A consumer brand that has its toys made under contract wants a flying saucer toy quadcopter for children from eight years who have never flown. It will be sold at a low price, so cost matters more than anything except safety.

The toy flies indoors in dry rooms and takes off from smooth floors. It will hit walls and furniture, and its blades must be shielded from the side. It should hold its height by itself and turn away from a wall on any of its four sides. It must obey the brand's existing 2.4 GHz remote.

Children will own spare batteries. A battery must come out by hand and go home only the right way round. It charges outside the craft, from the micro-USB lead that the brand already packs. Blades must be replaceable at home, and a worn motor with a screwdriver and no soldering.

| Item | Target or limit |
|---|---|
| Volume | 100,000 a year |
| Diameter | 185 mm at most |
| Height, standing | 65 mm at most |
| Flying mass, with battery | 60 g at most |
| Supply | 3.7 V nominal |
| Power in a hover | 15 W at most |
| Flight on one charge | 0.12 h (about 7 minutes) |
| Recharge | 2.5 h at most |
| Control range | 40 m |
| Pull to remove the battery | 25 N at most |
| Drop on a hard floor | 1 m, still flies |
| Toy safety | EN 71-1 and EN 62115 |

## Design

**What seven minutes and 60 g ask for**

A hover at 15 W for 0.12 h takes 1.8 Wh. One lithium polymer cell of 3.7 V and 500 mAh holds 1.85 Wh and weighs 11 g. Four small motors add 10.6 g with their shafts. That leaves under 40 g for body, structure and electronics. I aim for 50 g; the pieces add up to about 53 g, so I size the rotors on 53 g, or 13.3 g of lift each.

Thrust hardly loads the structure. Crashes and landings do, so the outside must be soft and light.

**Hiding the blades, and finding room for the battery**

The rotors stand 40 mm from the centre, in four 46 mm ducts through a thick saucer. Neighbouring axes are 56.6 mm apart, which leaves 10.6 mm of wall between ducts. The body and the battery's place are the two main choices.

| Choice | Option | Result |
|---|---|---|
| Body | Solid bead foam, about 250 cm³ at 30 g/L | 7.6 g, soft all round: chosen |
| Body | Moulded ABS shell, 0.6 mm | crown 147, ducts 128 and rim 70 cm² make 22 g; the craft reaches 67 g, over the limit |
| Battery | Along one rotor axis, under the disc | its bay reaches 7 mm under two ducts: chosen |
| Battery | On the diagonal | at the bare cell's 20 mm width only 29 mm is free between the ducts; the cell is 30 mm long |
| Battery | On the axis, rotors moved out to 47 mm | clears the ducts, but the disc grows to 179 mm and gains 2 g, 4% more for all four rotors to lift |

The chosen bay covers about a tenth of the front and rear outlets. I expect that to cost those two rotors a few percent of thrust, which the gyro loop can trim. It is a close call against the larger disc, and the smaller toy wins.

**Rotors and drive**

The propellers are 42 mm across and leave 2 mm at the duct wall. At equal efficiency a 31 mm rotor would need 42/31 = 1.35 times the power, and the 13 W hover would become 17.6 W.

Each propeller is pressed 4 mm onto the 1 mm shaft of a 7 x 16 mm coreless motor. There is no gearing, and the motor's own bearings carry the rotor. A hover needs 1.1 A x 0.64 mN m/A = 0.70 mN m, against 0.65 rated and 1.1 peak: 8% over the rating. Full throttle gives about 22 g a rotor at 1.8 A and 38,000 rpm; that is 1.15 mN m, 5% over the peak. The controller must therefore hold each motor to 1.7 A, or a stronger motor is needed. Opposite rotors turn the same way. One pip marks the anticlockwise blades and their arms, two the clockwise.

**Holding four motors in foam**

One ABS frame carries everything. A lip above each motor takes the thrust, and five ribs at 6.9 mm grip the 7 mm can. The foot snaps on below, backs the motor up and is the landing leg.

The arms are 3.9 mm wide and 4.6 mm deep. Near the middle each forks round its motor's plug into two ribs of 1.1 x 4.6 mm. There, thrust gives 0.22 N x 36 mm / 7.8 mm³ = 1 MPa. Beyond each motor two struts cross the duct to barbed pegs in the foam, so the disc and the motors hold each other.

**A battery that goes in one way**

The module is 44.8 x 25.2 x 12.5 mm and slides straight up into the belly with 0.25 mm clear a side. A rib on one end needs a slot in the bay, so a turned module stops short of the pins.

Two level tongues, 1.7 mm thick, catch 0.7 mm under ledges in its flanks. At the catch, 13 mm from the root, the strain is 1.5 x 1.7 x 0.75 / 13² = 1.1%, or 1.5% with the module against one flank. Whether ABS bears that at every battery change must be checked against the grade's limit; if not, the tongues must be thinner. Finger scallops 16 mm wide reach a second pair of ledges. The frame covers the micro-USB socket, so the battery can charge only outside the craft.

**Seeing walls, holding height**

Four infrared emitters look out through tubes in the dome. Black rubber sleeves stop stray light inside. Two receivers on a diagonal each look between two beams, 45 degrees off either, and they accept 50. The dome is smoked polycarbonate, so they see through it. A barometer on the flight board, under open-cell foam, senses height.

**Pieces**

| Piece | Material | Process |
|---|---|---|
| Disc | expanded polypropylene foam | steam moulded; ducts flare 1.5 degrees both ways from the parting |
| Frame, belly, button, dome base | ABS | injection moulded, drafted, no slides |
| Battery lid and base | ABS | injection moulded, parted at their seam |
| Feet (4) | PP | injection moulded, a slide for each window |
| Propellers (2 + 2) | PP | injection moulded, one tool a hand |
| Dome | smoked PC | injection moulded, four slides for tubes and windows |
| Sleeves (4) | EPDM | tube cut to length |
| Flight, dome and battery boards | FR4 | etched, placed, reflowed |
| Barometer and cell pads | foam | die cut |
| Aerial | copper wire | cut and bent |

At 100,000 a year steel moulds pay, and snaps replace screws where they can. Motors, cell, connectors, switch, sensors and ten 1.4 x 4 mm tapping screws are bought.

**Current and leads**

Full throttle draws 4 x 1.8 = 7.2 A. The battery pins carry 9 A and the cell 25 x 0.5 = 12.5 A. Each motor's two 0.7 mm leads turn in the foot, rise beside the can and run in a channel under the arm to a keyed 2.5 A plug. No wire crosses a moving joint. The aerial is a quarter wave at 2.4 GHz, 31 mm.

**Assembly and repair**

1. Screw the flight board to the frame.
2. Push in the motors from below, lay their leads, press in the plugs and snap on the feet.
3. Screw on the belly with the button inside; one screw stands 1.6 mm out of line, so it fits one way.
4. Press the disc onto the pegs and clamp it with the dome base.
5. Add the sensor board, dome, sleeves and propellers, then the battery.

A blade pulls off. A motor comes out after its propeller, its foot and the belly's four screws, and is unplugged.

**Check against the brief**

- Volume: not shown yet; cavities and cycle times must be worked out for 100,000 craft, thus 400,000 feet, a year. Low cost: not costed; pieces, moulds and assembly must be priced before release.
- Diameter: met, 165 of 185 mm. Height: met, 55 of 65 mm from feet to dome.
- Mass: met, about 53 of 60 g.
- Supply: met, 3.7 V.
- Hover power: 3.5 A x 3.7 V = 13 W; to be tested.
- Flight time: 1.85 Wh / 13 W = 0.14 h to a fully empty cell; to be tested, as not all of it is usable.
- Recharge: 0.5 Ah / 0.3 A = 1.7 h plus the taper, about 2 h; to be tested. Charging outside the craft by micro-USB: met.
- Range, obeying the brand's remote, wall sensing and height hold: to be tested.
- Battery pull and removal by hand: about 18 N estimated; to be tested. One-way fit: met; the rib stops a turned module 7.5 mm below its seat, and the pins reach 5.4 mm down.
- Home repair without soldering: met by the layout; the forces by hand are to be tested.
- Drop, hits against walls and furniture, and flying by beginners: to be tested.
- Blades shielded from the side: met; the rim spans 15 to 28.5 mm above the floor and the propellers lie within that. Toy safety: to be tested. The ducts are open above and below, and a finger can enter there. The pack and the manual must therefore carry a warning: keep fingers, hair and faces away from turning blades. Before release the toy safety test must also show that a blade doesn't cut a finger put into a duct; if it does, the ducts need guards.

Weak spots still open: the motors hover above their rating, which shortens their life; a motor rated above 0.70 mN m must replace them. With the sag of cell and switches, lift is about 1.5 times the weight on a full cell and only 1.25 times at 3.7 V, by estimate; if test flights at 3.7 V find that too little, the new motor must also give more thrust. The battery hangs 1.5 mm above the floor, so carpet will touch it; the brief asks for take-off from smooth floors only.

design.py (build123d, millimetres) builds the pieces and their assembly, and ends with product, the parts list, where each made piece names the folder of its shop programs. Its other words: bodies: what moves as one, the first standing still; joins: how the copies of a body hold; joints: a tree, each at 0 in the pose drawn; holds_by: the pair that keeps a setting, or hand, or load; lifted: off the floor for this move; stops: copies that meet at the end of a range; followers: pushed along until they touch; cables: drawn only; order: each copy with the way it comes from, and how far; show: about six seconds of the product at work; comes_out: pulls right out; limbs: a latch, tab or flap that bends as part of its piece; yearly: how many are made in a year; spec: the ratings, loads, sizes and flows of such a product; drives: what moves each axis; balances: it walks, flies, swims or balances. Part 1 of 2:

FILE: design.py
"""Flying saucer toy quadcopter: four ducted rotors in a foam disc, an infrared dome and a clip-in battery."""

import math

from build123d import *


# Overall
DIAMETER = 165
HEIGHT = 55
ROTOR_R = 40  # four rotor axes, evenly spaced round the centre line
FRAME_Z = 14  # underside of the frame above the floor: the datum of disc, frame, belly and button
DOME_Z = 40.6  # the dome's seat above the floor: the datum of the dome and its base
WALL = 1
THIN = 0.9
ROOT_R = 0.3  # inside corners of the mouldings
LEAD_IN = 0.3
DRAFT = 1
SEAT_DRAFT = 0.5
PLAY = 0.25  # a side, between mouldings that move
FIT = 0.1  # a side, between mouldings that locate each other

# Foam disc: solid expanded polypropylene
FOAM_DENSITY = 0.03  # g/cm3
FOAM_DRAFT = 1.5
FOAM_PLAY = 0.5  # a side, round arms and struts, for the scatter of the foam's shrinkage
DUCT_D = 46
DUCT_LIP = 0.7
CROWN_R = 275
RIM_TOP = 14.5
RIM_EDGE = 1.5
RIM_FOOT = 2  # radius of the rim's lower edge
SEAT_PAD_H, SEAT_PAD_ANGLES = 0.6, (38, 73)  # four pads that the dome base squeezes, clear of its spring arms
POCKET_H, POCKET_WALL = 10, 3.1  # room for the flight board, and the foam between it and a duct
NECK_D = 23  # passage from pocket to dome
PEG_HOLE_D, PEG_HOLE_H = 2.8, 10  # grips a peg of the frame

# Screws: tapping 1.4 x 4
SCREW_D, SCREW_L, HEAD_D, HEAD_H = 1.4, 4, 2.7, 1.15
PILOT_D, CLEAR_D, BOSS_D, COUNTERBORE_D = 1.1, 1.6, 3.2, 3.2

# Motors: coreless 7 x 16
MOTOR_D, MOTOR_L, SHAFT_D, SHAFT_OUT, NOSE_D = 7, 16, 1, 5, 2.5
MOTOR_FACE = 6  # front face above the frame's underside
LEAD_D = 0.7

# Frame
ARM_W = 3.9
ARM_H, ARM_FLARE = 4.6, 2  # depth, and the radius with which an arm leaves the plate
CHANNEL_W, CHANNEL_H, CHANNEL_OPEN = 1.6, 3.5, 12.2  # lead channel under each arm
PINCH_RS, PINCH_GAP, PINCH_D = (21, 30), 1.3, 1.4  # pairs of ribs in the channel grip the two leads
PLUG_WINDOW_W, FORK_R, FORK_END, RIB_W = 5.2, 9.2, 11.6, 1.1  # each arm forks at full depth round its motor's plug and runs on into the opposite arm
SOCKET_D, SOCKET_DROP = 9.4, 4.5
BORE_D, GRIP_D, LIP_HOLE_D = 7.4, 6.9, 5  # ribbed seat of the 7 mm can
GRIP_RIBS, GRIP_ANGLE, GRIP_BAND, GRIP_LEAD = 5, 24, 2.8, 1.5
BARB_W, BARB_OUT, BARB_Z = 1.8, 0.45, -2.9  # hold the foot; their backs slope at 45 degrees, so that a thumb pushes it off
STRUT_W, STRUT_ANGLE = 1.3, 50
STRUT_H = 3
PEG_R, PEG_D, PEG_H, PEG_CORE_D, PEG_TIP = 29.5, 3.2, 9, 1.3, 1.2  # each strut ends in a hollow peg in the foam
PEG_BARB_Z, PEG_BARB_OUT = 5, 0.8
ROOF_L = 39.6  # the plate covers the battery's charging socket
VENT_R, TIP_VENT_R, VENT_D = 9.8, 25, 5  # lighten the plate and let the board's heat out
SPRUE_HOLE_D = 3  # the sprue in the middle of the plate is drilled out
BOARD_SCREW_XY = 12.3
PILLARS, PILLAR_D, PILLAR_H = [(-5, 7), (7, -5)], 3.5, 19  # carry the dome base; they stand off its centre, and the stacking header passes it one way only
BELLY_SCREW_X, BELLY_SCREW_Y, BELLY_BOSS_L = 15.8, 11.4, 6.4
BELLY_SCREW_SHIFT = 1.6  # one boss stands out of line, so that the belly fits one way only
PIP_D, PIP_H, PIP_PITCH, ARM_PIP_R, BLADE_PIP_R = 1.2, 0.25, 1.6, 31, 6  # one pip on anticlockwise blades and their arms, two on clockwise ones

# Feet
FOOT_D, FOOT_WALL = 11.2, 0.75
WINDOW_W, WINDOW_LOW = 2.2, 3.5
LUG_W, LUG_OUT, LUG_LOW, LUG_HIGH = 3.5, 1.7, 7.5, 11.5
FOOT_RIB_R, FOOT_RIB_W, FOOT_STEP_H = 2.9, 0.8, 2.5  # three stepped ribs back up the motor and grip its rear end
SLIT_W, SLIT_H = 1.6, 7  # lets the ring spread over the barbs
BARB_GAP, STEP_GAP = 0.1, 0.3  # over the barbs and under the motor, so that the foot clicks home

# Propellers
PROP_D, PROP_PITCH, ROOT_ANGLE = 42, 26, 32
HUB_D, HUB_H = 3.6, 5
HUB_BORE, HUB_FLATS, HUB_GRIP = 1.1, 0.92, 4  # three flats in the bore crush on the 1 mm shaft
BLADE_Z = 3
BLADE_ROWS = [(1, 2.8), (4, 3.5), (7, 4.8), (10.5, 6.3), (14, 7.2), (17, 6.7), (19, 5.5), (20.3, 3.7), (PROP_D / 2, 1.2)]  # radius and width
BLADE_T, BLADE_TAIL = 0.85, 0.25  # thickest, and at the trailing edge; a thinner blade doesn't fill
AEROFOIL = [(0.03, 0.55), (0.13, 0.9), (0.4, 1), (0.8, 0.92)]  # shares of the width behind the round nose, and of the thickness there
CAMBER_R = 14  # of the mean line

# Battery module; its datum is the grooved face, which looks down
PACK_L, PACK_W, PACK_H = 44.8, 25.2, 12.5
PACK_WALL, PACK_SIDE, PACK_FLOOR, PACK_ROOF, PACK_CORNER, SEAM_Z = 1.1, 2.2, 1.1, 1, 0.8, 5.5
PACK_INSIDE_R, PACK_LEAD = 0.4, 0.6
GROOVES, GROOVE_PITCH, GROOVE_W, GROOVE_DEPTH, GROOVE_START = 6, 2.5, 1.1, 0.2, 8
CLIP_Y, CLIP_W, CLIP_H, CLIP_WINDOW_W, SIDE_RECESS = 11.5, 6, 3, 4, 1.1  # four loops of the lid, each between two channels in the flank
CLIP_BARB_H, CLIP_BARB_OUT = 1.5, 0.5  # the base's barbs in those loops
CLIP_ROOM = 0.15  # past each barb, so that every loop drops in before the halves meet at the seam
NOTCH_X, NOTCH_W, NOTCH_DEPTH, NOTCH_Y = 5.2, 7.4, 2, 10.9
LEDGE_W, LEDGE_DROP, NAIL_LEDGE = 14.4, 1.5, 1.6  # a recess in each flank: the bay's catches hold its upper ledge, fingers pull on its lower one
KEY_X, KEY_W, KEY_OUT, KEY_DROP = -5, 1.2, 1.4, 2  # a rib on the far end stops a turned battery at the bay's mouth, short of the pins
CELL_T, CELL_W, CELL_L, CELL_Y, CELL_PLAY = 9, 20, 30, -5.7, 0.6  # pouch cell 902030; its room takes one of 20.5 x 31 that has swollen by a tenth
CELL_TAB_X, CELL_TAB_W, CELL_TAB_L, CELL_TAB_T = 8.8, 2, 4.8, 0.15
CELL_PAD_W, CELL_PAD_L, CELL_PAD_T = 14, 22, 0.5  # foam tape between cell and lid
PACK_BOARD_W, PACK_BOARD_L, PACK_BOARD_Y, PACK_BOARD_Z = 20.6, 10.4, 16, 5.3
REST_X, REST_YS, REST_L, REST_W = 10.2, (11.9, 20.9), 1.8, 1.2  # ribs that trap the board's corners
SOCKET_RESTS = [(REST_X, 15.3), (-REST_X, 17.5), (1.8, 11.2)]  # three that back the sockets, beside the cell's tabs
FENCE_L, FENCE_H = 14.4, 3.6  # keeps the cell off the board's edge and pins in a crash
USB_AT, USB_W, USB_T, USB_H = (-5, 18), 8, 3, 6.1  # micro-USB B, Molex 105133-0001
CHARGE_LAMP_AT, CHARGE_WINDOW_D = (8.1, 15.4), 1.2
POWER_AT, POWER_PITCH, POWER_PIN_D, POWER_PIN_L = (NOTCH_X, 12.4), 2.54, 1, 3.7
POWER_GAP = 0.3  # between plug and socket, so that the case is the only stop
POWER_W, POWER_T, POWER_SOCKET_H, POWER_HOLE_D = 5, 2.5, 4.3, 1

# Belly
BOWL_R, BOWL_FLAT_R, BELLY_DEPTH = 30, 14.5, 9.5
BAY_WALL, BAY_END, MOUTH_LEAD = 1.1, 1.3, 0.5  # inside the cheeks, where it stands free, and the lead-in of its mouth
DUCT_MARGIN = 0.2  # the belly's cheeks stay this far outside the ducts; the battery is longer than the island, so its ends lie under two ducts
SCALLOP_W, SCALLOP_TOP, SCALLOP_WALL, SCALLOP_DRAFT = 16, -4.5, 1.3, 4  # finger room at each flank of the battery
TONGUE_L, TONGUE_T, TONGUE_TOP = 14.8, 1.7, -0.4  # a level spring over each scallop
CATCH_W, CATCH_OUT, CATCH_Z, CATCH_LAND, CATCH_SLOPE = 3.6, 1, -2.15, 0.4, 45  # reaches 0.7 under the battery's ledge
KEY_SLOT_W = 2.4
SCREW_PAD_W, SPIGOT = 5.2, 0.5

# Power button
BUTTON_XY, BUTTON_D, BUTTON_LOW = 16.4, 3.4, -8.8
BUTTON_GAP, SWITCH_TRAVEL = 0.4, 0.25  # the gap takes up the tolerances of belly, frame and button
FLANGE_D, FLANGE_Z, STEM_D = 4.6, -3.5, 2
COLLAR_D, OVERTRAVEL = 3.6, 0.3  # the collar is still this far from the frame when the switch clicks; it lands once the board's ear has given, and takes any harder press
SWITCH_L, SWITCH_W, SWITCH_H, PLUNGER_D, PLUNGER_OUT = 3, 2.5, 1.2, 1.5, 0.4

# Flight board
BOARD_T, BOARD_Z, BOARD_GAP = 0.8, 5, 0.5
BOARD_R, EAR_R, EAR_ANGLES = 20, 26, (25, 65)  # corners, and the ear that carries the switch
BARO_AT, BARO_ANGLE, BARO_L, BARO_W, BARO_H = (-5.8, -6.2), 0, 2.5, 2, 0.95
BARO_PAD_W, BARO_PAD_T, PAD_CORNER = 5, 3, 1
AERIAL_AT, AERIAL_ANGLE, AERIAL_D, AERIAL_HOLE_D = (-9.8, 4.4), -25, 0.5, 0.7
AERIAL_TAIL, AERIAL_RISE, AERIAL_RUN, AERIAL_BEND = 1.6, 19, 12, 1.5  # a quarter wave at 2.4 GHz

# Motor connectors, Molex Pico-EZmate: under the board, where the plugs are pressed in from the battery bay
MOTOR_SOCKET_R, PITCH = 6.7, 1.2
HEADER_L, HEADER_W, HEADER_H, HEADER_WALL, HEADER_FLOOR, MATED_H = 4.5, 4.2, 1.4, 0.45, 0.3, 1.55
CRIMP_H, CRIMP_L = 0.9, 1.5  # where wire meets terminal: off the board, and inside the plug

# Stacking connector, 2 x 2 pins at 2 mm, from the flight board up to the dome board
STACK_AT, STACK_PITCH, STACK_PIN, STACK_HOLE_D = (5.6, 5.6), 2, 0.5, 0.8
SPACER_H, STACK_SOCKET_H, STACK_GAP, STACK_GRIP, PIN_TAIL = 1.5, 4.3, 0.6, 3, 2

# Dome
DOME_D, DOME_WALL = 31, 1.1
TUBE_D, TUBE_BORE, TUBE_Z, TUBE_END = 5.7, 3.6, 7.4, 15
SLEEVE_D, SLEEVE_WALL = 3.8, 0.4  # black tube from each emitter's holder to the open air, so that no light strays into the dome
CATCH_WINDOW_W, CATCH_WINDOW_Z, CATCH_WINDOW_H = 5, 1.3, 1.7
DOME_RIB_R = 11.2  # four ribs keep the dome board on its pins, and leave the dome room to click home

# Dome base and dome board
BASE_D, BASE_RIM_R, BASE_RIM_H = 28.4, 13.7, 2.8
HOOK_R, HOOK_ANGLE, SPRING_END, SPRING_ROOT, SPRING_GAP = 14.65, 8, -10, 36, 5
WELL_D, WELL_SKIRT = 5.5, 1
OPENING_D = 7  # lets the barometer breathe
REST_R, REST_D, REST_PIN_D, REST_PIN_L = 10, 2.4, 1.2, 1.2
DOME_BOARD_D, DOME_BOARD_T, DOME_BOARD_Z = 24.6, 0.6, 3.6
HOLDER_R, HOLDER_L, HOLDER_W, HOLDER_H = 3.2, 4.4, 4.6, 5.5
LED_D, LED_L, LED_LEAD_R, LED_PITCH, LED_LEAD_D, LED_HOLE_D = 3, 3, 4.4, 2.54, 0.5, 0.7
RECEIVER_R, RECEIVER_ANGLES = 7.4, (135, 315)  # each looks out level between two emitters, and sees the echoes of both
RECEIVER_W, RECEIVER_T, RECEIVER_H, LENS_D, LENS_OUT = 6.8, 2.2, 3, 2.4, 1

# Sizes that follow from the above
DUCT_R = DUCT_D / 2
DOME_H = HEIGHT - DOME_Z
DOME_R = ((DOME_D / 2) ** 2 + DOME_H**2) / (2 * DOME_H)
BAY_W, BAY_L = PACK_W + 2 * PLAY, PACK_L + 2 * PLAY
PACK_Z = FRAME_Z - PACK_H
BOARD_TOP = BOARD_Z + BOARD_T
PROP_Z = FRAME_Z + MOTOR_FACE + SHAFT_OUT - HUB_GRIP
MOTOR_BACK = FRAME_Z + MOTOR_FACE - MOTOR_L
WINDOW_H = FRAME_Z + BARB_Z + BARB_OUT - FIT + BARB_GAP - WINDOW_LOW
WELL_FLOOR = FRAME_Z + PILLAR_H - DOME_Z
PLUNGER_Z = BOARD_Z - SWITCH_H - PLUNGER_OUT
BUTTON_TRAVEL = BUTTON_GAP + SWITCH_TRAVEL
SLEEVE_L = TUBE_END - HOLDER_R - HOLDER_L
BOARD_SCREWS = [(x * BOARD_SCREW_XY, y * BOARD_SCREW_XY) for x in (-1, 1) for y in (-1, 1)]
BELLY_SCREWS = [(x * BELLY_SCREW_X, y * BELLY_SCREW_Y - (BELLY_SCREW_SHIFT if (x, y) == (1, -1) else 0)) for x in (-1, 1) for y in (-1, 1)]
CLIPS = [(x * PACK_W / 2, y * CLIP_Y) for x in (-1, 1) for y in (-1, 1)]
BLADE_W = max(width for r, width in BLADE_ROWS)
QUARTERS = [Rot(0, 0, 90 * k) for k in range(4)]  # right, rear, left, front
STRUTS = [quarter * Pos(ROTOR_R, 0) * Rot(0, 0, side * STRUT_ANGLE) for quarter in QUARTERS for side in (-1, 1)]
MOTOR_SOCKETS = [quarter * Pos(MOTOR_SOCKET_R, 0) for quarter in QUARTERS]
UP = (Align.CENTER, Align.CENTER, Align.MIN)
DOWN = (Align.CENTER, Align.CENTER, Align.MAX)


def lean(height, angle=DRAFT):
    """How far a drafted wall leans over that height."""
    return height * math.tan(math.radians(angle))


def sector(inner, outer, start, end):
    with BuildSketch() as ring:
        Circle(outer)
        Circle(inner, mode=Mode.SUBTRACT)
        Polygon((0, 0), *[Vector(2 * outer, 0).rotate(Axis.Z, angle) for angle in (start, (start + end) / 2, end)], align=None, mode=Mode.INTERSECT)
    return ring.sketch


def island(radius, margin):
    """The four-pointed shape between the ducts."""
    with BuildSketch() as star:
        Circle(radius)
        with PolarLocations(ROTOR_R, 4):
            Circle(DUCT_R + margin, mode=Mode.SUBTRACT)
    return star.sketch


def stack_pins():
    return GridLocations(STACK_PITCH, STACK_PITCH, 2, 2)


def pip_radii(first, hand):
    """One pip marks the anticlockwise hand (1), two the clockwise (-1)."""
    return [first + k * PIP_PITCH for k in range(1 if hand > 0 else 2)]


def board_plan(room):
    """The flight board's shape between the ducts; room gives that of its pocket."""
    with BuildSketch() as plan:
        Circle(BOARD_R + 2 * room)
        add(sector(BOARD_R / 2, EAR_R + 2 * room, *EAR_ANGLES))
        with PolarLocations(ROTOR_R, 4):
            Circle(DUCT_R + POCKET_WALL + BOARD_GAP - room, mode=Mode.SUBTRACT)
    return plan.sketch


def roots(part, places, z):
    """The circles in which bosses at those places meet a plate's face at height z."""
    circles = [edge for edge in part.edges().filter_by(GeomType.CIRCLE) if edge.is_closed]
    return [max((edge for edge in circles if (edge.arc_center - Vector(*at, z)).length < FIT), key=lambda edge: edge.radius) for at in places]


def disc_rooms():
    """The flight board's pocket, the neck from it up to the dome, and the holes for the frame's pegs."""
    seat = DOME_Z - FRAME_Z
    with BuildPart() as rooms:
        extrude(board_plan(BOARD_GAP), amount=POCKET_H, taper=FOAM_DRAFT)
        Cone(NECK_D / 2 + lean(seat, FOAM_DRAFT), NECK_D / 2, seat, align=UP)
        with Locations(*[strut * Pos(PEG_R, 0) for strut in STRUTS]):
            Cone(PEG_HOLE_D / 2 + lean(PEG_HOLE_H / 2), PEG_HOLE_D / 2 - lean(PEG_HOLE_H / 2), PEG_HOLE_H, align=UP)
            Cone(PEG_HOLE_D / 2 + 2 * WALL, PEG_HOLE_D / 2 - WALL / 2, 2.5 * WALL, align=UP)
    return rooms.part


def make_disc():
    rim, seat = DIAMETER / 2, DOME_Z - FRAME_Z
    with BuildPart() as disc:
        with BuildSketch(Plane.XZ) as section:
            with BuildLine():
                shoulder = (rim - lean(RIM_TOP - ARM_H, FOAM_DRAFT), RIM_TOP)
                heel = (rim - RIM_FOOT, WALL)
                Polyline(heel, (0, WALL), (0, seat), (DOME_D / 2, seat))
                RadiusArc((DOME_D / 2, seat), shoulder, CROWN_R)
                Polyline(shoulder, (rim, ARM_H), (rim, WALL + RIM_FOOT))
                RadiusArc((rim, WALL + RIM_FOOT), heel, RIM_FOOT)
            make_face()
            fillet(section.vertices().sort_by_distance((*shoulder, 0))[0], RIM_EDGE)
        revolve(axis=Axis.Z)
        # ducts, narrowest at the parting
        with PolarLocations(ROTOR_R, 4):
            with Locations((0, 0, ARM_H)):
                Cone(DUCT_R, DUCT_R + lean(seat, FOAM_DRAFT), seat, align=UP, mode=Mode.SUBTRACT)
                Cone(DUCT_R + lean(ARM_H, FOAM_DRAFT), DUCT_R, ARM_H, align=DOWN, mode=Mode.SUBTRACT)
        lips = [edge for edge in disc.edges().filter_by(GeomType.BSPLINE) if edge.bounding_box().min.Z > RIM_TOP]
        fillet(lips, DUCT_LIP)
        add(disc_rooms(), mode=Mode.SUBTRACT)
        with BuildSketch(Plane.XY.offset(seat)):
            with PolarLocations(0, 4):
                add(sector(NECK_D / 2 + PLAY, BASE_D / 2, *SEAT_PAD_ANGLES))
        extrude(amount=SEAT_PAD_H)
        # grooves whose floors bear on the arms and the struts
        with BuildSketch():
            with PolarLocations(ROTOR_R - DUCT_R, 4):
                Rectangle(3 * POCKET_WALL, ARM_W + 2 * FOAM_PLAY)
        extrude(amount=ARM_H, taper=FOAM_DRAFT, mode=Mode.SUBTRACT)
        with BuildSketch():
            with Locations(*STRUTS):
                Rectangle(PEG_R, STRUT_W + 2 * FOAM_PLAY, align=(Align.MIN, Align.CENTER))
        extrude(amount=STRUT_H, taper=FOAM_DRAFT, mode=Mode.SUBTRACT)
    return disc.part


def motor_seat():
    """The socket that holds a motor, about the motor's axis."""
    outer, top = SOCKET_D / 2, MOTOR_FACE + WALL
    with BuildPart() as seat:
        with BuildSketch(Plane.XZ) as socket:
            Polygon((0, -SOCKET_DROP), (outer - lean(SOCKET_DROP), -SOCKET_DROP), (outer, 0), (outer - lean(top, SEAT_DRAFT), top), (0, top), align=None)
            fillet(socket.vertices().group_by(Axis.Y)[-1].sort_by(Axis.X)[-1], WALL)
        revolve(axis=Axis.Z)
        # two barbs for the foot
        with BuildSketch(Plane.YZ):
            root, tip = outer - 2 * FIT, outer + BARB_OUT
            Polygon((0, -SOCKET_DROP), (root, -SOCKET_DROP), (tip, BARB_Z - LEAD_IN), (tip, BARB_Z), (root, BARB_Z + tip - root), (0, BARB_Z + tip - root), align=None)
            mirror(about=Plane.YZ)
        extrude(amount=BARB_W / 2, both=True)
        # bore, and the lip that takes the thrust
        with BuildSketch(Plane.XZ):
            mouth, depth = BORE_D / 2, MOTOR_FACE + SOCKET_DROP
            Polygon((0, -SOCKET_DROP), (mouth, -SOCKET_DROP), (mouth - lean(depth, SEAT_DRAFT), MOTOR_FACE), (LIP_HOLE_D / 2, MOTOR_FACE), (LIP_HOLE_D / 2, top), (0, top), align=None)
        revolve(axis=Axis.Z, mode=Mode.SUBTRACT)
        # crush ribs, straight in a band at the can's front and drafted behind it, and a lead-in
        with BuildSketch(Plane.XY.offset(MOTOR_FACE - GRIP_BAND)) as ribs:
            with PolarLocations(0, GRIP_RIBS):
                add(sector(GRIP_D / 2, mouth + WALL / 2, -GRIP_ANGLE / 2, GRIP_ANGLE / 2))
        extrude(amount=GRIP_BAND - depth, taper=SEAT_DRAFT)
        extrude(ribs.sketch, amount=GRIP_BAND)
        with Locations((0, 0, -SOCKET_DROP)):
            Cone(mouth + FIT, GRIP_D / 2, GRIP_LEAD, align=UP, mode=Mode.SUBTRACT)
    return seat.part


def strut():
    """From a motor's socket along +X to its peg, which has a pointed tip and a barb on its far side."""
    start, peg = SOCKET_D / 2 - WALL / 2, PEG_D / 2
    with BuildPart() as bar:
        with BuildSketch():
            with Locations((start, 0)):
                Rectangle(PEG_R - start, STRUT_W, align=(Align.MIN, Align.CENTER))
        extrude(amount=STRUT_H, taper=DRAFT)
        with Locations((PEG_R, 0)):
            shank = PEG_H - PEG_TIP
            Cone(peg, peg - lean(shank, SEAT_DRAFT), shank, align=UP)
            with Locations((0, 0, shank)):
                Cone(peg - lean(shank, SEAT_DRAFT), peg / 2, PEG_TIP, align=UP)
        with BuildSketch(Plane.XZ):
            with Locations((PEG_R, 0)):
                back, tip = peg + FIT, peg + PEG_BARB_OUT
                Polygon((0, 0), (back - lean(PEG_BARB_Z, SEAT_DRAFT), 0), (back, PEG_BARB_Z), (tip, PEG_BARB_Z), (tip, PEG_BARB_Z + LEAD_IN), (peg - LEAD_IN, shank), (0, shank), align=None)
        extrude(amount=WALL / 2, both=True)
        with Locations((PEG_R, 0)):
            Cone(PEG_CORE_D / 2, PEG_CORE_D / 2 - lean(shank, SEAT_DRAFT), shank, align=UP, mode=Mode.SUBTRACT)
    return bar.part


def plug_windows():
    """Where the motor sockets of the flight board look down through the frame; each narrows into its arm's channel."""
    half, channel = PLUG_WINDOW_W / 2, CHANNEL_W / 2
    with BuildSketch() as window:
        Polygon((half + RIB_W, 0), (CHANNEL_OPEN, 0), (CHANNEL_OPEN, channel), (FORK_END - RIB_W / 2, channel), (FORK_R - RIB_W / 4, half), (half + RIB_W, half), align=None)
        mirror(about=Plane.XZ)
    with BuildSketch() as windows:
        with PolarLocations(0, 4):
            add(window.sketch)
    return windows.sketch


def lead_channel():
    """The room for a motor's leads under the arm that runs along +X."""
    with BuildPart() as room:
        with BuildSketch():
            with Locations((FORK_R, 0)):
                Rectangle(ROTOR_R - FORK_R - MOTOR_D / 3, CHANNEL_W, align=(Align.MIN, Align.CENTER))
        extrude(amount=CHANNEL_H, taper=SEAT_DRAFT)
        with Locations(*[(r, side * (PINCH_GAP + PINCH_D) / 2) for r in PINCH_RS for side in (-1, 1)]):
            Cone(PINCH_D / 2 - lean(CHANNEL_H), PINCH_D / 2, CHANNEL_H, align=UP, mode=Mode.SUBTRACT)
    return room.part


def make_frame():
    fork, arm, reach = PLUG_WINDOW_W / 2 + RIB_W, ARM_W / 2, ROTOR_R - SOCKET_D / 2 + WALL * 0.7
    with BuildPart() as frame:
        with BuildSketch() as plate:
            add(island(BOWL_R, DUCT_MARGIN))
            Rectangle(BAY_W + 2 * BAY_WALL, ROOF_L)
            with PolarLocations(0, 2, 0, 180):
                Rectangle(ROTOR_R + DUCT_R / 2, ARM_W - 2 * FIT)
            fillet([corner for corner in plate.vertices() if min(abs(corner.X), abs(corner.Y)) < arm and corner.center().length < ROOF_L / 2 + WALL], ARM_FLARE)
            with PolarLocations(TIP_VENT_R, 2, 135):
                Circle(VENT_D / 2, mode=Mode.SUBTRACT)
            with PolarLocations(VENT_R, 2, 45):
                Circle(VENT_D / 2, mode=Mode.SUBTRACT)
        extrude(amount=WALL)
        # the cross of four forked arms, with a socket and two struts at each end
        with BuildSketch():
            Polygon((0, 0), (reach, 0), (reach, arm), (FORK_END, arm), (FORK_R, fork), (0, fork), align=None)
            mirror(about=Plane.YZ)
            mirror(about=Plane.XZ)
            mirror(about=Plane(origin=(0, 0, 0), z_dir=(1, -1, 0)))
        extrude(amount=ARM_H, taper=SEAT_DRAFT)
        with BuildSketch(Plane.XY.offset(WALL)):
            Rectangle(PLUG_WINDOW_W, PLUG_WINDOW_W)
        extrude(amount=ARM_H, taper=-SEAT_DRAFT, mode=Mode.SUBTRACT)
        with PolarLocations(ROTOR_R, 4):
            add(motor_seat())
        with Locations(*STRUTS):
            add(strut())
        with Locations(*[quarter * Pos(r, 0, ARM_H + PIP_H) for quarter, hand in zip(QUARTERS, (1, -1, 1, -1)) for r in pip_radii(ARM_PIP_R, hand)]):
            Sphere(PIP_D / 2, align=DOWN)
        # bosses for the flight board, the dome base and the belly
        with Locations(*BOARD_SCREWS):
            Cone(BOSS_D / 2 + lean(BOARD_Z), BOSS_D / 2, BOARD_Z, align=UP)
        with Locations(*PILLARS):
            Cone(PILLAR_D / 2, PILLAR_D / 2 - lean(PILLAR_H, SEAT_DRAFT), PILLAR_H, align=UP)
            Cone(CLEAR_D / 2, CLEAR_D / 2 - lean(PILLAR_H - SCREW_L, SEAT_DRAFT), PILLAR_H - SCREW_L, align=UP, mode=Mode.SUBTRACT)
        with Locations(*BELLY_SCREWS):
            Cone(BOSS_D / 2 - lean(BELLY_BOSS_L, SEAT_DRAFT), BOSS_D / 2, BELLY_BOSS_L, align=DOWN)
            with Locations((0, 0, WALL)):
                Cone(CLEAR_D / 2 - 2 * FIT, CLEAR_D / 2 - FIT, WALL + BELLY_BOSS_L - SCREW_L, align=DOWN, mode=Mode.SUBTRACT)
        fillet(roots(frame, BOARD_SCREWS, WALL) + roots(frame, BELLY_SCREWS, 0), ROOT_R)
        # pilot holes
        mouths = [*(Pos(*at, BOARD_Z) for at in BOARD_SCREWS), *(Pos(*at, PILLAR_H) for at in PILLARS), *(Pos(*at, -BELLY_BOSS_L) * Rot(180, 0, 0) for at in BELLY_SCREWS)]
        with Locations(*mouths):
            Cone(PILOT_D / 2 - lean(SCREW_L / 2, SEAT_DRAFT), PILOT_D / 2 + lean(SCREW_L / 2, SEAT_DRAFT), SCREW_L, align=DOWN, mode=Mode.SUBTRACT)
        # each motor's leads are laid in from below: up a slit in its socket and along the arm to the plug's window
        with PolarLocations(0, 4):
            add(lead_channel(), mode=Mode.SUBTRACT)
        with BuildSketch():
            with PolarLocations(ROTOR_R - SOCKET_D / 2, 4):
                Rectangle(MOTOR_D / 2, CHANNEL_W)
        extrude(amount=-SOCKET_DROP, taper=-DRAFT, mode=Mode.SUBTRACT)
        with BuildSketch():
            add(plug_windows())
            with Locations(POWER_AT):
                Rectangle(POWER_W + 2 * PLAY, POWER_T + 2 * PLAY)
            with Locations((BUTTON_XY, BUTTON_XY)):
                Circle(STEM_D / 2 + PLAY)
        extrude(amount=ARM_H, taper=SEAT_DRAFT, mode=Mode.SUBTRACT)
        Hole(SPRUE_HOLE_D / 2)
    return frame.part


def foot_slit():
    with BuildPart() as slit:
        with BuildSketch(Plane.XY.offset(FRAME_Z)):
            with Locations((-FOOT_D / 2, 0)):
                Rectangle(4 * FOOT_WALL, SLIT_W)
        extrude(amount=-SLIT_H, taper=DRAFT)
    return slit.part


def make_foot():
    top, bottom = FOOT_D / 2, FOOT_D / 2 - lean(FRAME_Z)
    with BuildPart() as foot:
        Cone(bottom, top, FRAME_Z, align=UP)
        fillet(foot.edges().group_by(Axis.Z)[0], THIN)
        # thumb lug on the outer side
        with BuildSketch(Plane.XZ):
            Polygon((bottom - FIT, LUG_LOW), (top + LUG_OUT, LUG_HIGH), (top + LUG_OUT, FRAME_Z), (bottom - FIT, FRAME_Z), align=None)
        extrude(amount=LUG_W / 2, both=True)
        with BuildSketch(Plane.XZ) as hollow:
            mouth = top - FOOT_WALL
            Polygon((0, FOOT_WALL), (mouth - lean(FRAME_Z - FOOT_WALL), FOOT_WALL), (mouth - lean(LEAD_IN), FRAME_Z - LEAD_IN), (mouth + LEAD_IN, FRAME_Z), (0, FRAME_Z), align=None)
            fillet(hollow.vertices().group_by(Axis.Y)[0].sort_by(Axis.X)[-1], ROOT_R)
        revolve(axis=Axis.Z, mode=Mode.SUBTRACT)
        with BuildSketch(Plane.XY.offset(FOOT_WALL)):
            with PolarLocations(FOOT_RIB_R, 3):
                Rectangle(bottom - FOOT_WALL / 2 - FOOT_RIB_R, FOOT_RIB_W, align=(Align.MIN, Align.CENTER))
        extrude(amount=MOTOR_BACK + FOOT_STEP_H - FOOT_WALL, taper=SEAT_DRAFT)
        with Locations((0, 0, MOTOR_BACK + FOOT_STEP_H)):
            Cylinder(GRIP_D / 2, FOOT_STEP_H + STEP_GAP, align=DOWN, mode=Mode.SUBTRACT)
            Cone(GRIP_D / 2, BORE_D / 2, WALL / 2, align=DOWN, mode=Mode.SUBTRACT)
        # the windows cool the motor and take the socket's barbs
        with Locations((0, 0, WINDOW_LOW)):
            Box(WINDOW_W, 2 * FOOT_D, WINDOW_H, align=UP, mode=Mode.SUBTRACT)
        add(foot_slit(), mode=Mode.SUBTRACT)
    return foot.part


def mean_line(r, y, hand):
    """Height of the blade's cambered middle at radius r, y across it; hand 1 lifts when it turns anticlockwise."""
    slope = PROP_PITCH / math.hypot(math.tau * r, PROP_PITCH / lean(1, ROOT_ANGLE))
    return BLADE_Z + hand * slope * y - y**2 / (2 * CAMBER_R)


def blade(hand):
    """Lofted through aerofoils with a round nose and a thin tail."""
    with BuildPart() as wing:
        for r, width in BLADE_ROWS:
            heights = [*((hand * width * (0.5 - back), share * BLADE_T) for back, share in AEROFOIL), (-hand * width / 2, BLADE_TAIL)]
            upper, lower = ([(y, mean_line(r, y, hand) + side * height / 2) for y, height in heights] for side in (1, -1))
            nose = (hand * width / 2, mean_line(r, hand * width / 2, hand))
            with BuildSketch(Plane.YZ.offset(r)):
                with BuildLine():
                    Spline(*reversed(upper), nose, *lower)
                    Line(lower[-1], upper[-1])
                make_face()
        loft()
        with Locations(*[(r, 0, BLADE_Z + BLADE_T / 2 + PIP_H) for r in pip_radii(BLADE_PIP_R, hand)]):
            Sphere(PIP_D / 2, arc_size1=-20, align=DOWN)
    return wing.part


def make_propeller(hand):
    hub = HUB_D / 2
    with BuildPart() as propeller:
        with BuildSketch(Plane.XZ) as section:
            Polygon((0, 0), (hub - lean(BLADE_Z, SEAT_DRAFT), 0), (hub, BLADE_Z), (hub - lean(HUB_H - BLADE_Z, SEAT_DRAFT), HUB_H), (0, HUB_H), align=None)
            fillet(section.vertices().group_by(Axis.Y)[-1].sort_by(Axis.X)[-1], THIN)
        revolve(axis=Axis.Z)
        with PolarLocations(0, 2):
            add(blade(hand))
        with BuildSketch():
            Circle(HUB_BORE / 2)
            RegularPolygon(HUB_FLATS / 2, 3, major_radius=False, mode=Mode.INTERSECT)
        extrude(amount=HUB_GRIP, mode=Mode.SUBTRACT)
        Cone(HUB_FLATS / 2 + LEAD_IN, HUB_FLATS / 2 - FIT, LEAD_IN + FIT, align=UP, mode=Mode.SUBTRACT)
    return propeller.part


def make_anticlockwise_propeller():
    return make_propeller(1)


def make_clockwise_propeller():
    return make_propeller(-1)


def bowl(inset):
    """The belly's bowl, cut back from the four ducts; inset gives the room inside it."""
    reach = BOWL_R - BOWL_FLAT_R
    arc = (reach**2 + BELLY_DEPTH**2) / (2 * BELLY_DEPTH) - inset
    floor = inset - BELLY_DEPTH
    brim = BOWL_FLAT_R + math.sqrt(arc**2 - (arc + floor) ** 2)
    clear = DUCT_R + DUCT_MARGIN + inset
    with BuildPart() as body:
        with BuildSketch(Plane.XZ):
            with BuildLine():
                Polyline((brim, 0), (0, 0), (0, floor), (BOWL_FLAT_R, floor))
                TangentArc((BOWL_FLAT_R, floor), (brim, 0), tangent=(1, 0))
            make_face()
        revolve(axis=Axis.Z)
        with PolarLocations(ROTOR_R, 4):
            Cone(clear + lean(2 * BELLY_DEPTH), clear, 2 * BELLY_DEPTH, align=DOWN, mode=Mode.SUBTRACT)
    return body.part


def bay_room():
    """The battery's room; it widens from the catches toward its mouth, which has a lead-in."""
    with BuildPart() as room:
        with BuildSketch(Plane.XY.offset(MOUTH_LEAD + FIT - BELLY_DEPTH)):
            RectangleRounded(BAY_W, BAY_L, PACK_CORNER)
        extrude(amount=-MOUTH_LEAD - FIT, taper=-45)
        with BuildSketch(Plane.XY.offset(CATCH_Z)) as plan:
            RectangleRounded(BAY_W, BAY_L, PACK_CORNER)
        extrude(plan.sketch, amount=-CATCH_Z)
        extrude(plan.sketch, amount=-BELLY_DEPTH, taper=-SEAT_DRAFT)
    return room.part


def bay_cuts():
    """The finger scallops through both flanks, and the slot for the battery's key in the front wall."""
    with BuildPart() as cuts:
        with BuildSketch(Plane.YZ) as scallop:
            with Locations((0, SCALLOP_TOP)):
                Trapezoid(SCALLOP_W + 2 * lean(BELLY_DEPTH, SCALLOP_DRAFT), BELLY_DEPTH, 90 - SCALLOP_DRAFT, align=(Align.CENTER, Align.MAX))
        extrude(amount=BOWL_R, both=True)
        with BuildSketch(Plane.XY.offset(PLAY - KEY_DROP)):
            with Locations((KEY_X, -BAY_L / 2)):
                Rectangle(KEY_SLOT_W, 4 * BAY_WALL)
        extrude(amount=-BELLY_DEPTH, taper=-SCALLOP_DRAFT)
    return cuts.part


def tongue():
    """The right flank's spring, rooted at the scallop's front wall; its catch has a ramp above and a long lead-in below."""
    side, root = BAY_W / 2, -SCALLOP_W / 2
    with BuildPart() as spring:
        with BuildSketch(Plane.XZ.offset(-root + WALL / 2)):
            slant = lean(TONGUE_TOP - SCALLOP_TOP, SEAT_DRAFT)
            Polygon((side + slant, SCALLOP_TOP), (side + TONGUE_T, SCALLOP_TOP), (side + TONGUE_T - slant, TONGUE_TOP), (side + slant, TONGUE_TOP), (side, CATCH_Z), align=None)
        extrude(amount=-TONGUE_L - WALL / 2)
        with BuildSketch(Plane.XZ.offset(-root - TONGUE_L)):
            back, tip = side + FIT, side - CATCH_OUT
            Polygon((back, SCALLOP_TOP), (back, CATCH_Z + lean(back - tip, CATCH_SLOPE)), (tip, CATCH_Z), (tip, CATCH_Z - CATCH_LAND), align=None)
        extrude(amount=CATCH_W)
    return spring.part


def make_belly():
    side = BAY_W / 2
    pad_top = SPIGOT - BELLY_BOSS_L
    with BuildPart() as belly:
        add(bowl(0))
        with BuildSketch():
            RectangleRounded(BAY_W + 2 * BAY_END, BAY_L + 2 * BAY_END, PACK_CORNER + BAY_END)
        extrude(amount=-BELLY_DEPTH, taper=SEAT_DRAFT)
        # the two cheeks are hollow but for the screw pads and the button's guide
        with BuildPart(mode=Mode.SUBTRACT):
            add(bowl(WALL))
            with BuildSketch():
                Rectangle(BAY_W + 2 * BAY_WALL - FIT, BAY_L)
                Rectangle(2 * BOWL_R, SCALLOP_W + 2 * SCALLOP_WALL)
            extrude(amount=-BELLY_DEPTH, taper=-SEAT_DRAFT, mode=Mode.SUBTRACT)
            with BuildSketch(Plane.XY.offset(pad_top)):
                for x, y in BELLY_SCREWS:
                    with Locations((x, 0)):
                        Rectangle(2 * SCREW_PAD_W, abs(y) + SCREW_PAD_W / 2, align=(Align.CENTER, Align.MIN if y > 0 else Align.MAX))
            extrude(amount=-BELLY_DEPTH, mode=Mode.SUBTRACT)
            with BuildSketch(Plane.XY.offset(FLANGE_Z)):
                guide = BUTTON_D / 2 + PLAY + WALL
                with Locations((BUTTON_XY, BUTTON_XY)):
                    Circle(guide)
                    Rectangle(BUTTON_XY - side, 2 * guide, align=(Align.MAX, Align.CENTER))
            extrude(amount=-BELLY_DEPTH, taper=-DRAFT, mode=Mode.SUBTRACT)
        # the battery bay, with a scallop in each flank and a tongue in the room above it
        add(bay_room(), mode=Mode.SUBTRACT)
        add(bay_cuts(), mode=Mode.SUBTRACT)
        with BuildPart(mode=Mode.SUBTRACT):
            with BuildSketch(Plane.XY.offset(SCALLOP_TOP)):
                Rectangle(2 * BOWL_R, SCALLOP_W)
            extrude(amount=-SCALLOP_TOP, taper=-SEAT_DRAFT)
            add(bowl(WALL), mode=Mode.INTERSECT)
        with PolarLocations(0, 2):
            add(tongue())
        with Locations(*BELLY_SCREWS):
            Hole(CLEAR_D / 2)
            with Locations((0, 0, -BELLY_BOSS_L)):
                Cylinder(BOSS_D / 2 + FIT / 2, SPIGOT, align=UP, mode=Mode.SUBTRACT)
            with Locations((0, 0, -BELLY_BOSS_L - WALL)):
                Cylinder(COUNTERBORE_D / 2, BELLY_DEPTH, align=DOWN, mode=Mode.SUBTRACT)
        with Locations((BUTTON_XY, BUTTON_XY, FLANGE_Z)):
            Cone(BUTTON_D / 2 + PLAY + lean(BELLY_DEPTH, SEAT_DRAFT), BUTTON_D / 2 + PLAY, BELLY_DEPTH, align=DOWN, mode=Mode.SUBTRACT)
    return belly.part


def make_button():
    """Its datum is the flange's underside."""
    cap, collar, stem = FLANGE_Z - BUTTON_LOW, -FLANGE_Z - BUTTON_TRAVEL - OVERTRAVEL, PLUNGER_Z - BUTTON_GAP - FLANGE_Z
    with BuildPart() as button:
        Cone(BUTTON_D / 2 - lean(cap, SEAT_DRAFT), BUTTON_D / 2, cap, align=DOWN)
        fillet(button.edges().group_by(Axis.Z)[0], 0.6)
        Cylinder(FLANGE_D / 2, WALL, align=UP)
        Cone(COLLAR_D / 2 + lean(collar), COLLAR_D / 2, collar, align=UP)
        Cone(STEM_D / 2, STEM_D / 2 - lean(stem), stem, align=UP)
        chamfer(button.edges().group_by(Axis.Z)[-1], LEAD_IN)
    return button.part


def dome_cap(inset):
    """The dome's sphere above its seat; inset gives the room inside it."""
    radius, centre = DOME_R - inset, DOME_H - DOME_R
    rim = math.sqrt(radius**2 - centre**2)
    with BuildPart() as cap:
        with BuildSketch(Plane.XZ.rotated((0, 0, 25))):
            with BuildLine():
                Polyline((rim, 0), (0, 0), (0, centre + radius))
                RadiusArc((0, centre + radius), (rim, 0), radius)
            make_face()
        revolve(axis=Axis.Z)
    return cap.part


def make_dome():
    tube = TUBE_END / 2
    tubes = [quarter * Pos(tube, 0, TUBE_Z) * Rot(0, 90, 0) for quarter in QUARTERS]
    with BuildPart() as dome:
        add(dome_cap(0))
        with Locations(*tubes):
            Cone(TUBE_D / 2 + lean(tube), TUBE_D / 2, tube, align=UP)
        with BuildPart(mode=Mode.SUBTRACT):
            add(dome_cap(DOME_WALL))
            with BuildSketch(Plane.XY.offset(DOME_BOARD_Z + DOME_BOARD_T + PLAY)):
                with PolarLocations(DOME_RIB_R, 4, 45):
                    Rectangle(DOME_R - DOME_RIB_R, WALL, align=(Align.MIN, Align.CENTER))
            extrude(amount=DOME_H / 2, taper=-DRAFT, mode=Mode.SUBTRACT)
        with Locations(*tubes):
            Cone(TUBE_BORE / 2 - lean(tube, SEAT_DRAFT), TUBE_BORE / 2, tube, align=UP, mode=Mode.SUBTRACT)
            with Locations((0, 0, tube)):
                Cone(TUBE_BORE / 2 - FIT, TUBE_BORE / 2 + LEAD_IN, LEAD_IN + FIT, align=DOWN, mode=Mode.SUBTRACT)
        with PolarLocations(DOME_R, 4):
            with Locations((0, 0, CATCH_WINDOW_Z)):
                Box(6 * DOME_WALL, CATCH_WINDOW_W, CATCH_WINDOW_H, align=UP, mode=Mode.SUBTRACT)
    return dome.part


def make_sleeve():
    with BuildPart() as sleeve:
        with BuildSketch():
            Circle(SLEEVE_D / 2)
            Circle(SLEEVE_D / 2 - SLEEVE_WALL, mode=Mode.SUBTRACT)
        extrude(amount=SLEEVE_L)
    return sleeve.part


def make_dome_base():
    spring = BASE_RIM_R - WALL
    depth, pillar = WELL_SKIRT - WELL_FLOOR, PILLAR_D / 2 - lean(PILLAR_H, SEAT_DRAFT)
    with BuildPart() as base:
        with BuildSketch():
            Circle(BASE_D / 2)
            with PolarLocations(0, 4):
                add(sector(spring - WALL, BASE_D, SPRING_END - SPRING_GAP, SPRING_ROOT), mode=Mode.SUBTRACT)
            Circle(OPENING_D / 2, mode=Mode.SUBTRACT)
            with Locations(STACK_AT):
                RectangleRounded(2 * STACK_PITCH + 3 * PLAY, 2 * STACK_PITCH + 3 * PLAY, ROOT_R, mode=Mode.SUBTRACT)
        extrude(amount=WALL)
        # four curved spring arms, each with a hook for a window of the dome
        with BuildSketch():
            with PolarLocations(0, 4):
                add(sector(spring, BASE_RIM_R, SPRING_END, 90 + SPRING_END - SPRING_GAP))
        extrude(amount=BASE_RIM_H)
        for k in range(4):
            with BuildSketch(Plane.XZ.rotated((0, 0, 90 * k - HOOK_ANGLE))):
                Polygon((spring, CATCH_WINDOW_Z), (HOOK_R, CATCH_WINDOW_Z), (HOOK_R, CATCH_WINDOW_Z + LEAD_IN), (BASE_RIM_R, BASE_RIM_H), (spring, BASE_RIM_H), align=None)
            revolve(axis=Axis.Z, revolution_arc=2 * HOOK_ANGLE)
        # rests for the dome board; two pins clock it
        with PolarLocations(REST_R, 4):
            Cone(REST_D / 2, REST_D / 2 - lean(DOME_BOARD_Z), DOME_BOARD_Z, align=UP)
        with PolarLocations(REST_R, 2, 0, 180):
            with Locations((0, 0, DOME_BOARD_Z)):
                Cone(REST_PIN_D / 2, REST_PIN_D / 2 - FIT, REST_PIN_L, align=UP)
        # two wells reach down to the frame's pillars
        with Locations(*PILLARS):
            Cone(WELL_D / 2 - lean(depth, SEAT_DRAFT), WELL_D / 2, depth, align=DOWN)
            with Locations((0, 0, WELL_FLOOR + WALL)):
                Cone(COUNTERBORE_D / 2, COUNTERBORE_D / 2 + lean(-WELL_FLOOR, SEAT_DRAFT), -WELL_FLOOR, align=UP, mode=Mode.SUBTRACT)
            with Locations((0, 0, WELL_FLOOR)):
                Cone(pillar + 2 * FIT, pillar + FIT, WELL_SKIRT, align=DOWN, mode=Mode.SUBTRACT)
            Hole(CLEAR_D / 2)
        fillet(roots(base, PILLARS, 0), ROOT_R)
    return base.part


def pack_room(height):
    """The room in one half of the battery case, from the seam; the flanks are thin beyond the far clips."""
    with BuildPart() as room:
        for width, length in ((PACK_W - 2 * PACK_SIDE, PACK_L - 2 * PACK_WALL), (PACK_W - 2 * PACK_WALL, (PACK_L - CLIP_W) / 2 - CLIP_Y - 2 * (PACK_WALL + FIT))):
            with BuildSketch(Plane.XY.offset(SEAM_Z)):
                with Locations((0, PACK_WALL - PACK_L / 2)):
                    RectangleRounded(width, length, PACK_INSIDE_R, align=(Align.CENTER, Align.MIN))
            extrude(amount=height - SEAM_Z, taper=SEAT_DRAFT)
    return room.part


def ledge_rooms(height):
    """The recess in each flank of one half, from the seam to its ledge."""
    with BuildPart() as rooms:
        with BuildSketch(Plane.XY.offset(SEAM_Z)):
            with GridLocations(PACK_W + LEDGE_W - 2 * SIDE_RECESS, 0, 2, 1):
                Rectangle(LEDGE_W, LEDGE_W)
        extrude(amount=height - SEAM_Z, taper=SEAT_DRAFT)
    return rooms.part


def clip_channels(width, start, end):
    """A channel in the flank at each clip; it widens from start to end, the way that the mould's steel leaves."""
    with BuildPart() as channels:
        with BuildSketch(Plane.XY.offset(start)):
            with Locations(*CLIPS):
                Rectangle(2 * SIDE_RECESS, width)
        extrude(amount=end - start, taper=-SEAT_DRAFT)
    return channels.part


def loop_windows():
    """The window in each loop of the lid is the end of a channel from the grooved face."""
    return clip_channels(CLIP_WINDOW_W, SEAM_Z + CLIP_BARB_H + CLIP_ROOM, 0)


def pack_key(height):
    """One half's share of the key, from the seam."""
    with BuildPart() as key:
        with BuildSketch(Plane.XY.offset(SEAM_Z)):
            with Locations((KEY_X, PACK_WALL / 2 - PACK_L / 2)):
                Rectangle(KEY_W, KEY_OUT + PACK_WALL / 2, align=(Align.CENTER, Align.MAX))
        extrude(amount=height - SEAM_Z, taper=SEAT_DRAFT)
    return key.part


def make_battery_lid():
    flank, top = PACK_W / 2, SEAM_Z + CLIP_H
    inner = flank - SIDE_RECESS + FIT / 2
    with BuildPart() as lid:
        with BuildSketch(Plane.XY.offset(SEAM_Z)):
            RectangleRounded(PACK_W, PACK_L, PACK_CORNER)
        extrude(amount=-SEAM_Z, taper=SEAT_DRAFT)
        chamfer(lid.edges().group_by(Axis.Z)[0], LEAD_IN)
        add(pack_key(2 * LEAD_IN))
        add(pack_room(PACK_FLOOR), mode=Mode.SUBTRACT)
        with Locations((0, PACK_L / 2 - GROOVE_START)):
            with GridLocations(GROOVE_PITCH, 0, GROOVES, 1):
                Box(GROOVE_W, PACK_L, GROOVE_DEPTH, align=(Align.CENTER, Align.MAX, Align.MIN), mode=Mode.SUBTRACT)
        add(ledge_rooms(NAIL_LEDGE), mode=Mode.SUBTRACT)
        # four loops for the base's barbs
        for y in (-CLIP_Y, CLIP_Y):
            with BuildSketch(Plane.XZ.offset(y)):
                Polygon((inner, SEAM_Z), (flank, SEAM_Z), (flank, top), (inner + FIT, top), (inner, top - 2 * FIT), align=None)
                mirror(about=Plane.YZ)
            extrude(amount=CLIP_W / 2, both=True)
        add(loop_windows(), mode=Mode.SUBTRACT)
        with BuildSketch(Plane.XY.offset(PACK_BOARD_Z)):
            with Locations((-REST_X, REST_YS[1]), (REST_X, REST_YS[1]), *SOCKET_RESTS):
                Rectangle(REST_L, REST_W)
        extrude(amount=PACK_FLOOR - PACK_BOARD_Z, taper=-SEAT_DRAFT)
        with BuildSketch(Plane.XY.offset(PACK_FLOOR)):
            with Locations((0, CELL_Y + CELL_L / 2 + CELL_PLAY)):
                Rectangle(FENCE_L, PACK_WALL, align=(Align.CENTER, Align.MIN))
        extrude(amount=FENCE_H, taper=SEAT_DRAFT)
    return lid.part


def make_battery_base():
    roof, sill, skin = PACK_H - PACK_ROOF, PACK_H - NOTCH_DEPTH, PACK_W / 2 - SIDE_RECESS
    with BuildPart() as base:
        with BuildSketch(Plane.XY.offset(SEAM_Z)):
            RectangleRounded(PACK_W, PACK_L, PACK_CORNER)
        extrude(amount=PACK_H - SEAM_Z, taper=SEAT_DRAFT)
        chamfer(base.edges().group_by(Axis.Z)[-1], PACK_LEAD)
        add(pack_key(PACK_H - KEY_DROP))
        add(pack_room(roof), mode=Mode.SUBTRACT)
        add(ledge_rooms(PACK_H - LEDGE_DROP), mode=Mode.SUBTRACT)
        # a barb in a channel for each of the lid's loops
        add(clip_channels(CLIP_W + 2 * FIT, SEAM_Z, PACK_H), mode=Mode.SUBTRACT)
        for y in (-CLIP_Y, CLIP_Y):
            with BuildSketch(Plane.XZ.offset(y)):
                tip, top = skin + CLIP_BARB_OUT, SEAM_Z + CLIP_BARB_H
                Polygon((skin - FIT, SEAM_Z), (tip, top - LEAD_IN), (tip, top), (skin - FIT, top), align=None)
                mirror(about=Plane.YZ)
            extrude(amount=CLIP_WINDOW_W / 2 - PLAY, both=True)
        with BuildSketch(Plane.XY.offset(PACK_BOARD_Z + BOARD_T)):
            with Locations(*[(x, y) for x in (-REST_X, REST_X) for y in REST_YS]):
                Rectangle(REST_L, REST_W)
        extrude(amount=roof - PACK_BOARD_Z - BOARD_T, taper=-SEAT_DRAFT)
        # the notch that the craft's plug enters; its floor runs into the flank
        with Locations((NOTCH_X - NOTCH_W / 2 - PACK_WALL, NOTCH_Y - PACK_WALL, sill - PACK_WALL)):
            Box(skin - FIT - NOTCH_X + NOTCH_W / 2 + PACK_WALL, (PACK_L + PACK_WALL) / 2 - NOTCH_Y, roof - sill + PACK_WALL, align=Align.MIN)
        with Locations((NOTCH_X, NOTCH_Y, sill)):
            Box(NOTCH_W, PACK_L, NOTCH_DEPTH, align=(Align.CENTER, Align.MIN, Align.MIN), mode=Mode.SUBTRACT)
        # windows for the two sockets and the charging lamp; the charging socket's has a lead-in
        with BuildSketch(Plane.XY.offset(sill - PACK_WALL)):
            with Locations(POWER_AT):
                Rectangle(POWER_W + 2 * FIT, POWER_T + 2 * FIT)
            with Locations(USB_AT):
                Rectangle(USB_W + 2 * PLAY, USB_T + 2 * PLAY)
            with Locations(CHARGE_LAMP_AT):
                Circle(CHARGE_WINDOW_D / 2)
        extrude(amount=NOTCH_DEPTH + PACK_WALL, mode=Mode.SUBTRACT)
        with BuildSketch(Plane.XY.offset(roof + LEAD_IN)):
            with Locations(USB_AT):
                Rectangle(USB_W + 2 * PLAY, USB_T + 2 * PLAY)
        extrude(amount=-LEAD_IN, taper=-30, mode=Mode.SUBTRACT)
    return base.part


def make_cell():
    with BuildPart() as cell:
        Box(CELL_W, CELL_L, CELL_T, align=UP)
        fillet(cell.edges().filter_by(Axis.Y), 2)
        chamfer(cell.faces().sort_by(Axis.Y)[0].edges(), 0.4)
        with Locations((0, CELL_L / 2 - 1, PACK_BOARD_Z - PACK_FLOOR - CELL_PAD_T)):
            with GridLocations(2 * CELL_TAB_X, 0, 2, 1):
                Box(CELL_TAB_W, CELL_TAB_L + 1, CELL_TAB_T, align=(Align.CENTER, Align.MIN, Align.MAX))
    return cell.part


def pad(width, length, thickness):
    with BuildPart() as foam:
        with BuildSketch():
            RectangleRounded(width, length, PAD_CORNER)
        extrude(amount=thickness)
    return foam.part

def make_cell_pad():
    return pad(CELL_PAD_W, CELL_PAD_L, CELL_PAD_T)


def make_barometer_pad():
    return pad(BARO_PAD_W, BARO_PAD_W, BARO_PAD_T)


def make_battery_board():
    with BuildPart() as board:
        with BuildSketch():
            with Locations((0, PACK_BOARD_Y)):
                RectangleRounded(PACK_BOARD_W, PACK_BOARD_L, 0.5)
            with Locations(POWER_AT):
                with GridLocations(POWER_PITCH, 0, 2, 1):
                    Circle(POWER_HOLE_D / 2, mode=Mode.SUBTRACT)
        extrude(amount=BOARD_T)
    return board.part


def flight_board_outline():
    with BuildSketch() as outline:
        add(board_plan(0))
        with Locations(*PILLARS):
            Circle(PILLAR_D / 2 + FIT, mode=Mode.SUBTRACT)
    return outline.sketch


def make_flight_board():
    with BuildPart() as board:
        extrude(flight_board_outline(), amount=BOARD_T)
        with Locations(*BOARD_SCREWS):
            Hole(CLEAR_D / 2)
        with Locations(STACK_AT):
            with stack_pins():
                Hole(STACK_HOLE_D / 2)
        with Locations(POWER_AT):
            with GridLocations(POWER_PITCH, 0, 2, 1):
                Hole(POWER_HOLE_D / 2)
        with Locations(AERIAL_AT):
            Hole(AERIAL_HOLE_D / 2)
    return board.part


def make_dome_board():
    with BuildPart() as board:
        Cylinder(DOME_BOARD_D / 2, DOME_BOARD_T, align=UP)
        with PolarLocations(REST_R, 2, 0, 180):
            Hole(REST_PIN_D / 2 + FIT)
        with PolarLocations(LED_LEAD_R, 4):
            with GridLocations(0, LED_PITCH, 1, 2):
                Hole(LED_HOLE_D / 2)
        with Locations(STACK_AT):
            with stack_pins():
                Hole(STACK_HOLE_D / 2)
    return board.part


def make_aerial():
    with BuildPart() as aerial:
        with BuildLine(Plane.XZ):
            FilletPolyline((0, -AERIAL_TAIL), (0, AERIAL_RISE), (AERIAL_RUN, AERIAL_RISE), radius=AERIAL_BEND)
        with BuildSketch(Plane.XY.offset(-AERIAL_TAIL)):
            Circle(AERIAL_D / 2)
        sweep()
    return aerial.part


def make_motor_can():
    with BuildPart() as can:
        Cylinder(MOTOR_D / 2, MOTOR_L, align=DOWN)
        fillet(can.edges().group_by(Axis.Z)[-1], 0.4)
        Cylinder(NOSE_D / 2, 0.5, align=UP)
        with Locations((0, 0, -MOTOR_L)):
            Cylinder(MOTOR_D / 2 - 0.5, 0.4, align=UP, mode=Mode.SUBTRACT)  # the brush cap lies inside the rim
        with PolarLocations(MOTOR_D * 0.3, 3, 90):
            Hole(0.35, 0.6)
        with Locations((0, 0, 0.5)):
            Hole(SHAFT_D / 2 + 0.03, MOTOR_L - 1.5)
    return can.part


def make_motor_shaft():
    with BuildPart() as shaft:
        with Locations((0, 0, SHAFT_OUT)):
            Cylinder(SHAFT_D / 2, SHAFT_OUT + MOTOR_L - 3, align=DOWN)
        chamfer(shaft.edges().group_by(Axis.Z)[-1], 0.1)
    return shaft.part


def make_motor_socket():
    """It hangs under its datum, the board's underside, and is open downward and toward +X."""
    with BuildPart() as socket:
        Box(HEADER_L, HEADER_W, HEADER_H, align=DOWN)
        with Locations((HEADER_WALL, 0, -HEADER_FLOOR)):
            Box(HEADER_L, HEADER_W - 2 * HEADER_WALL, HEADER_H, align=DOWN, mode=Mode.SUBTRACT)
        with Locations((0, HEADER_W / 2, -HEADER_FLOOR)):
            Box(PITCH, HEADER_W / 2, HEADER_H, align=DOWN, mode=Mode.SUBTRACT)  # keyway
    return socket.part


def make_motor_plug():
    """Its datum is its socket's; it is a friction fit."""
    with BuildPart() as plug:
        with Locations((HEADER_WALL / 2, 0, -HEADER_FLOOR)):
            Box(HEADER_L - HEADER_WALL, HEADER_W - 2 * HEADER_WALL + 0.04, MATED_H - HEADER_FLOOR, align=DOWN)
        chamfer(plug.edges().group_by(Axis.Z)[-1], 2 * FIT)
        with Locations((0, HEADER_W / 4, -HEADER_FLOOR)):
            Box(PITCH - FIT, HEADER_W / 2, MATED_H - HEADER_FLOOR, align=DOWN)  # key
        with BuildSketch(Plane.YZ.offset(HEADER_L / 2)):
            with Locations((-PITCH / 2, -CRIMP_H), (PITCH / 2, -CRIMP_H)):
                Circle(LEAD_D / 2 + FIT / 2)
        extrude(amount=-CRIMP_L, mode=Mode.SUBTRACT)
    return plug.part


def make_stacking_header():
    """It stands on the flight board; a second spacer keeps the long pins in line."""
    mouth = DOME_Z + DOME_BOARD_Z - STACK_SOCKET_H - FRAME_Z - BOARD_TOP
    with BuildPart() as header:
        with Locations((0, 0, -PIN_TAIL)):
            with stack_pins():
                Box(STACK_PIN, STACK_PIN, PIN_TAIL + mouth + STACK_GRIP, align=UP)
        chamfer(header.edges().group_by(Axis.Z)[-1], STACK_PIN / 3)
        with Locations((0, 0, 0), (0, 0, mouth - STACK_GAP - SPACER_H)):
            Box(2 * STACK_PITCH, 2 * STACK_PITCH, SPACER_H, align=UP)
    return header.part


def make_stacking_socket():
    """It hangs under the dome board."""
    with BuildPart() as socket:
        Box(2 * STACK_PITCH, 2 * STACK_PITCH, STACK_SOCKET_H, align=DOWN)
        with stack_pins():
            Box(STACK_PIN, STACK_PIN, PIN_TAIL, align=UP)
        with BuildSketch(Plane.XY.offset(-STACK_SOCKET_H)):
            with stack_pins():
                Rectangle(STACK_PIN, STACK_PIN)
        extrude(amount=STACK_GRIP + STACK_GAP, mode=Mode.SUBTRACT)
        with BuildSketch(Plane.XY.offset(STACK_PIN - STACK_SOCKET_H)):
            with stack_pins():
                Rectangle(STACK_PIN, STACK_PIN)
        extrude(amount=-STACK_PIN, taper=-45, mode=Mode.SUBTRACT)
    return socket.part


def make_battery_plug():
    """Hangs under the flight board, and reaches down into the battery's notch."""
    body = BOARD_Z + NOTCH_DEPTH - POWER_GAP
    with BuildPart() as plug:
        Box(POWER_W, POWER_T, body, align=DOWN)
        with GridLocations(POWER_PITCH, 0, 2, 1):
            Cylinder(POWER_PIN_D / 2, body + POWER_PIN_L, align=DOWN)
        chamfer(plug.edges().group_by(Axis.Z)[0], LEAD_IN)
        with GridLocations(POWER_PITCH, 0, 2, 1):
            Cylinder(POWER_HOLE_D / 2 - FIT, PIN_TAIL, align=UP)
    return plug.part


def make_battery_socket():
    with BuildPart() as socket:
        Box(POWER_W, POWER_T, POWER_SOCKET_H, align=UP)
        with GridLocations(POWER_PITCH, 0, 2, 1):
            Cylinder(POWER_HOLE_D / 2 - FIT, PIN_TAIL, align=DOWN)
            with Locations((0, 0, POWER_SOCKET_H)):
                CounterSinkHole(POWER_PIN_D / 2, POWER_PIN_D / 2 + LEAD_IN, POWER_PIN_L, 90)
    return socket.part


def make_charging_socket():
    with BuildPart() as socket:
        Box(USB_W, USB_T, USB_H, align=UP)
        with BuildSketch(Plane.XY.offset(USB_H)) as mouth:
            Rectangle(6.9, 1.85)  # micro-USB B receptacle
            chamfer(mouth.vertices().group_by(Axis.Y)[0], 0.75)
            with Locations((0, 0.3)):
                Rectangle(5, 0.6, mode=Mode.SUBTRACT)
        extrude(amount=-3.5, mode=Mode.SUBTRACT)
    return socket.part


def make_switch():
    with BuildPart() as switch:
        Box(SWITCH_L, SWITCH_W, SWITCH_H, align=DOWN)
        with Locations((0, 0, -SWITCH_H)):
            Cylinder(PLUNGER_D / 2 + 0.05, 2 * SWITCH_TRAVEL, align=UP, mode=Mode.SUBTRACT)
    return switch.part


def make_switch_plunger():
    with BuildPart() as plunger:
        Cylinder(PLUNGER_D / 2, PLUNGER_OUT + SWITCH_TRAVEL, align=UP)
    return plunger.part


def make_barometer():
    with BuildPart() as barometer:
        Box(BARO_L, BARO_W, BARO_H, align=UP)
        with Locations((BARO_L / 4, 0, BARO_H)):
            Hole(0.15, 0.3)
    return barometer.part
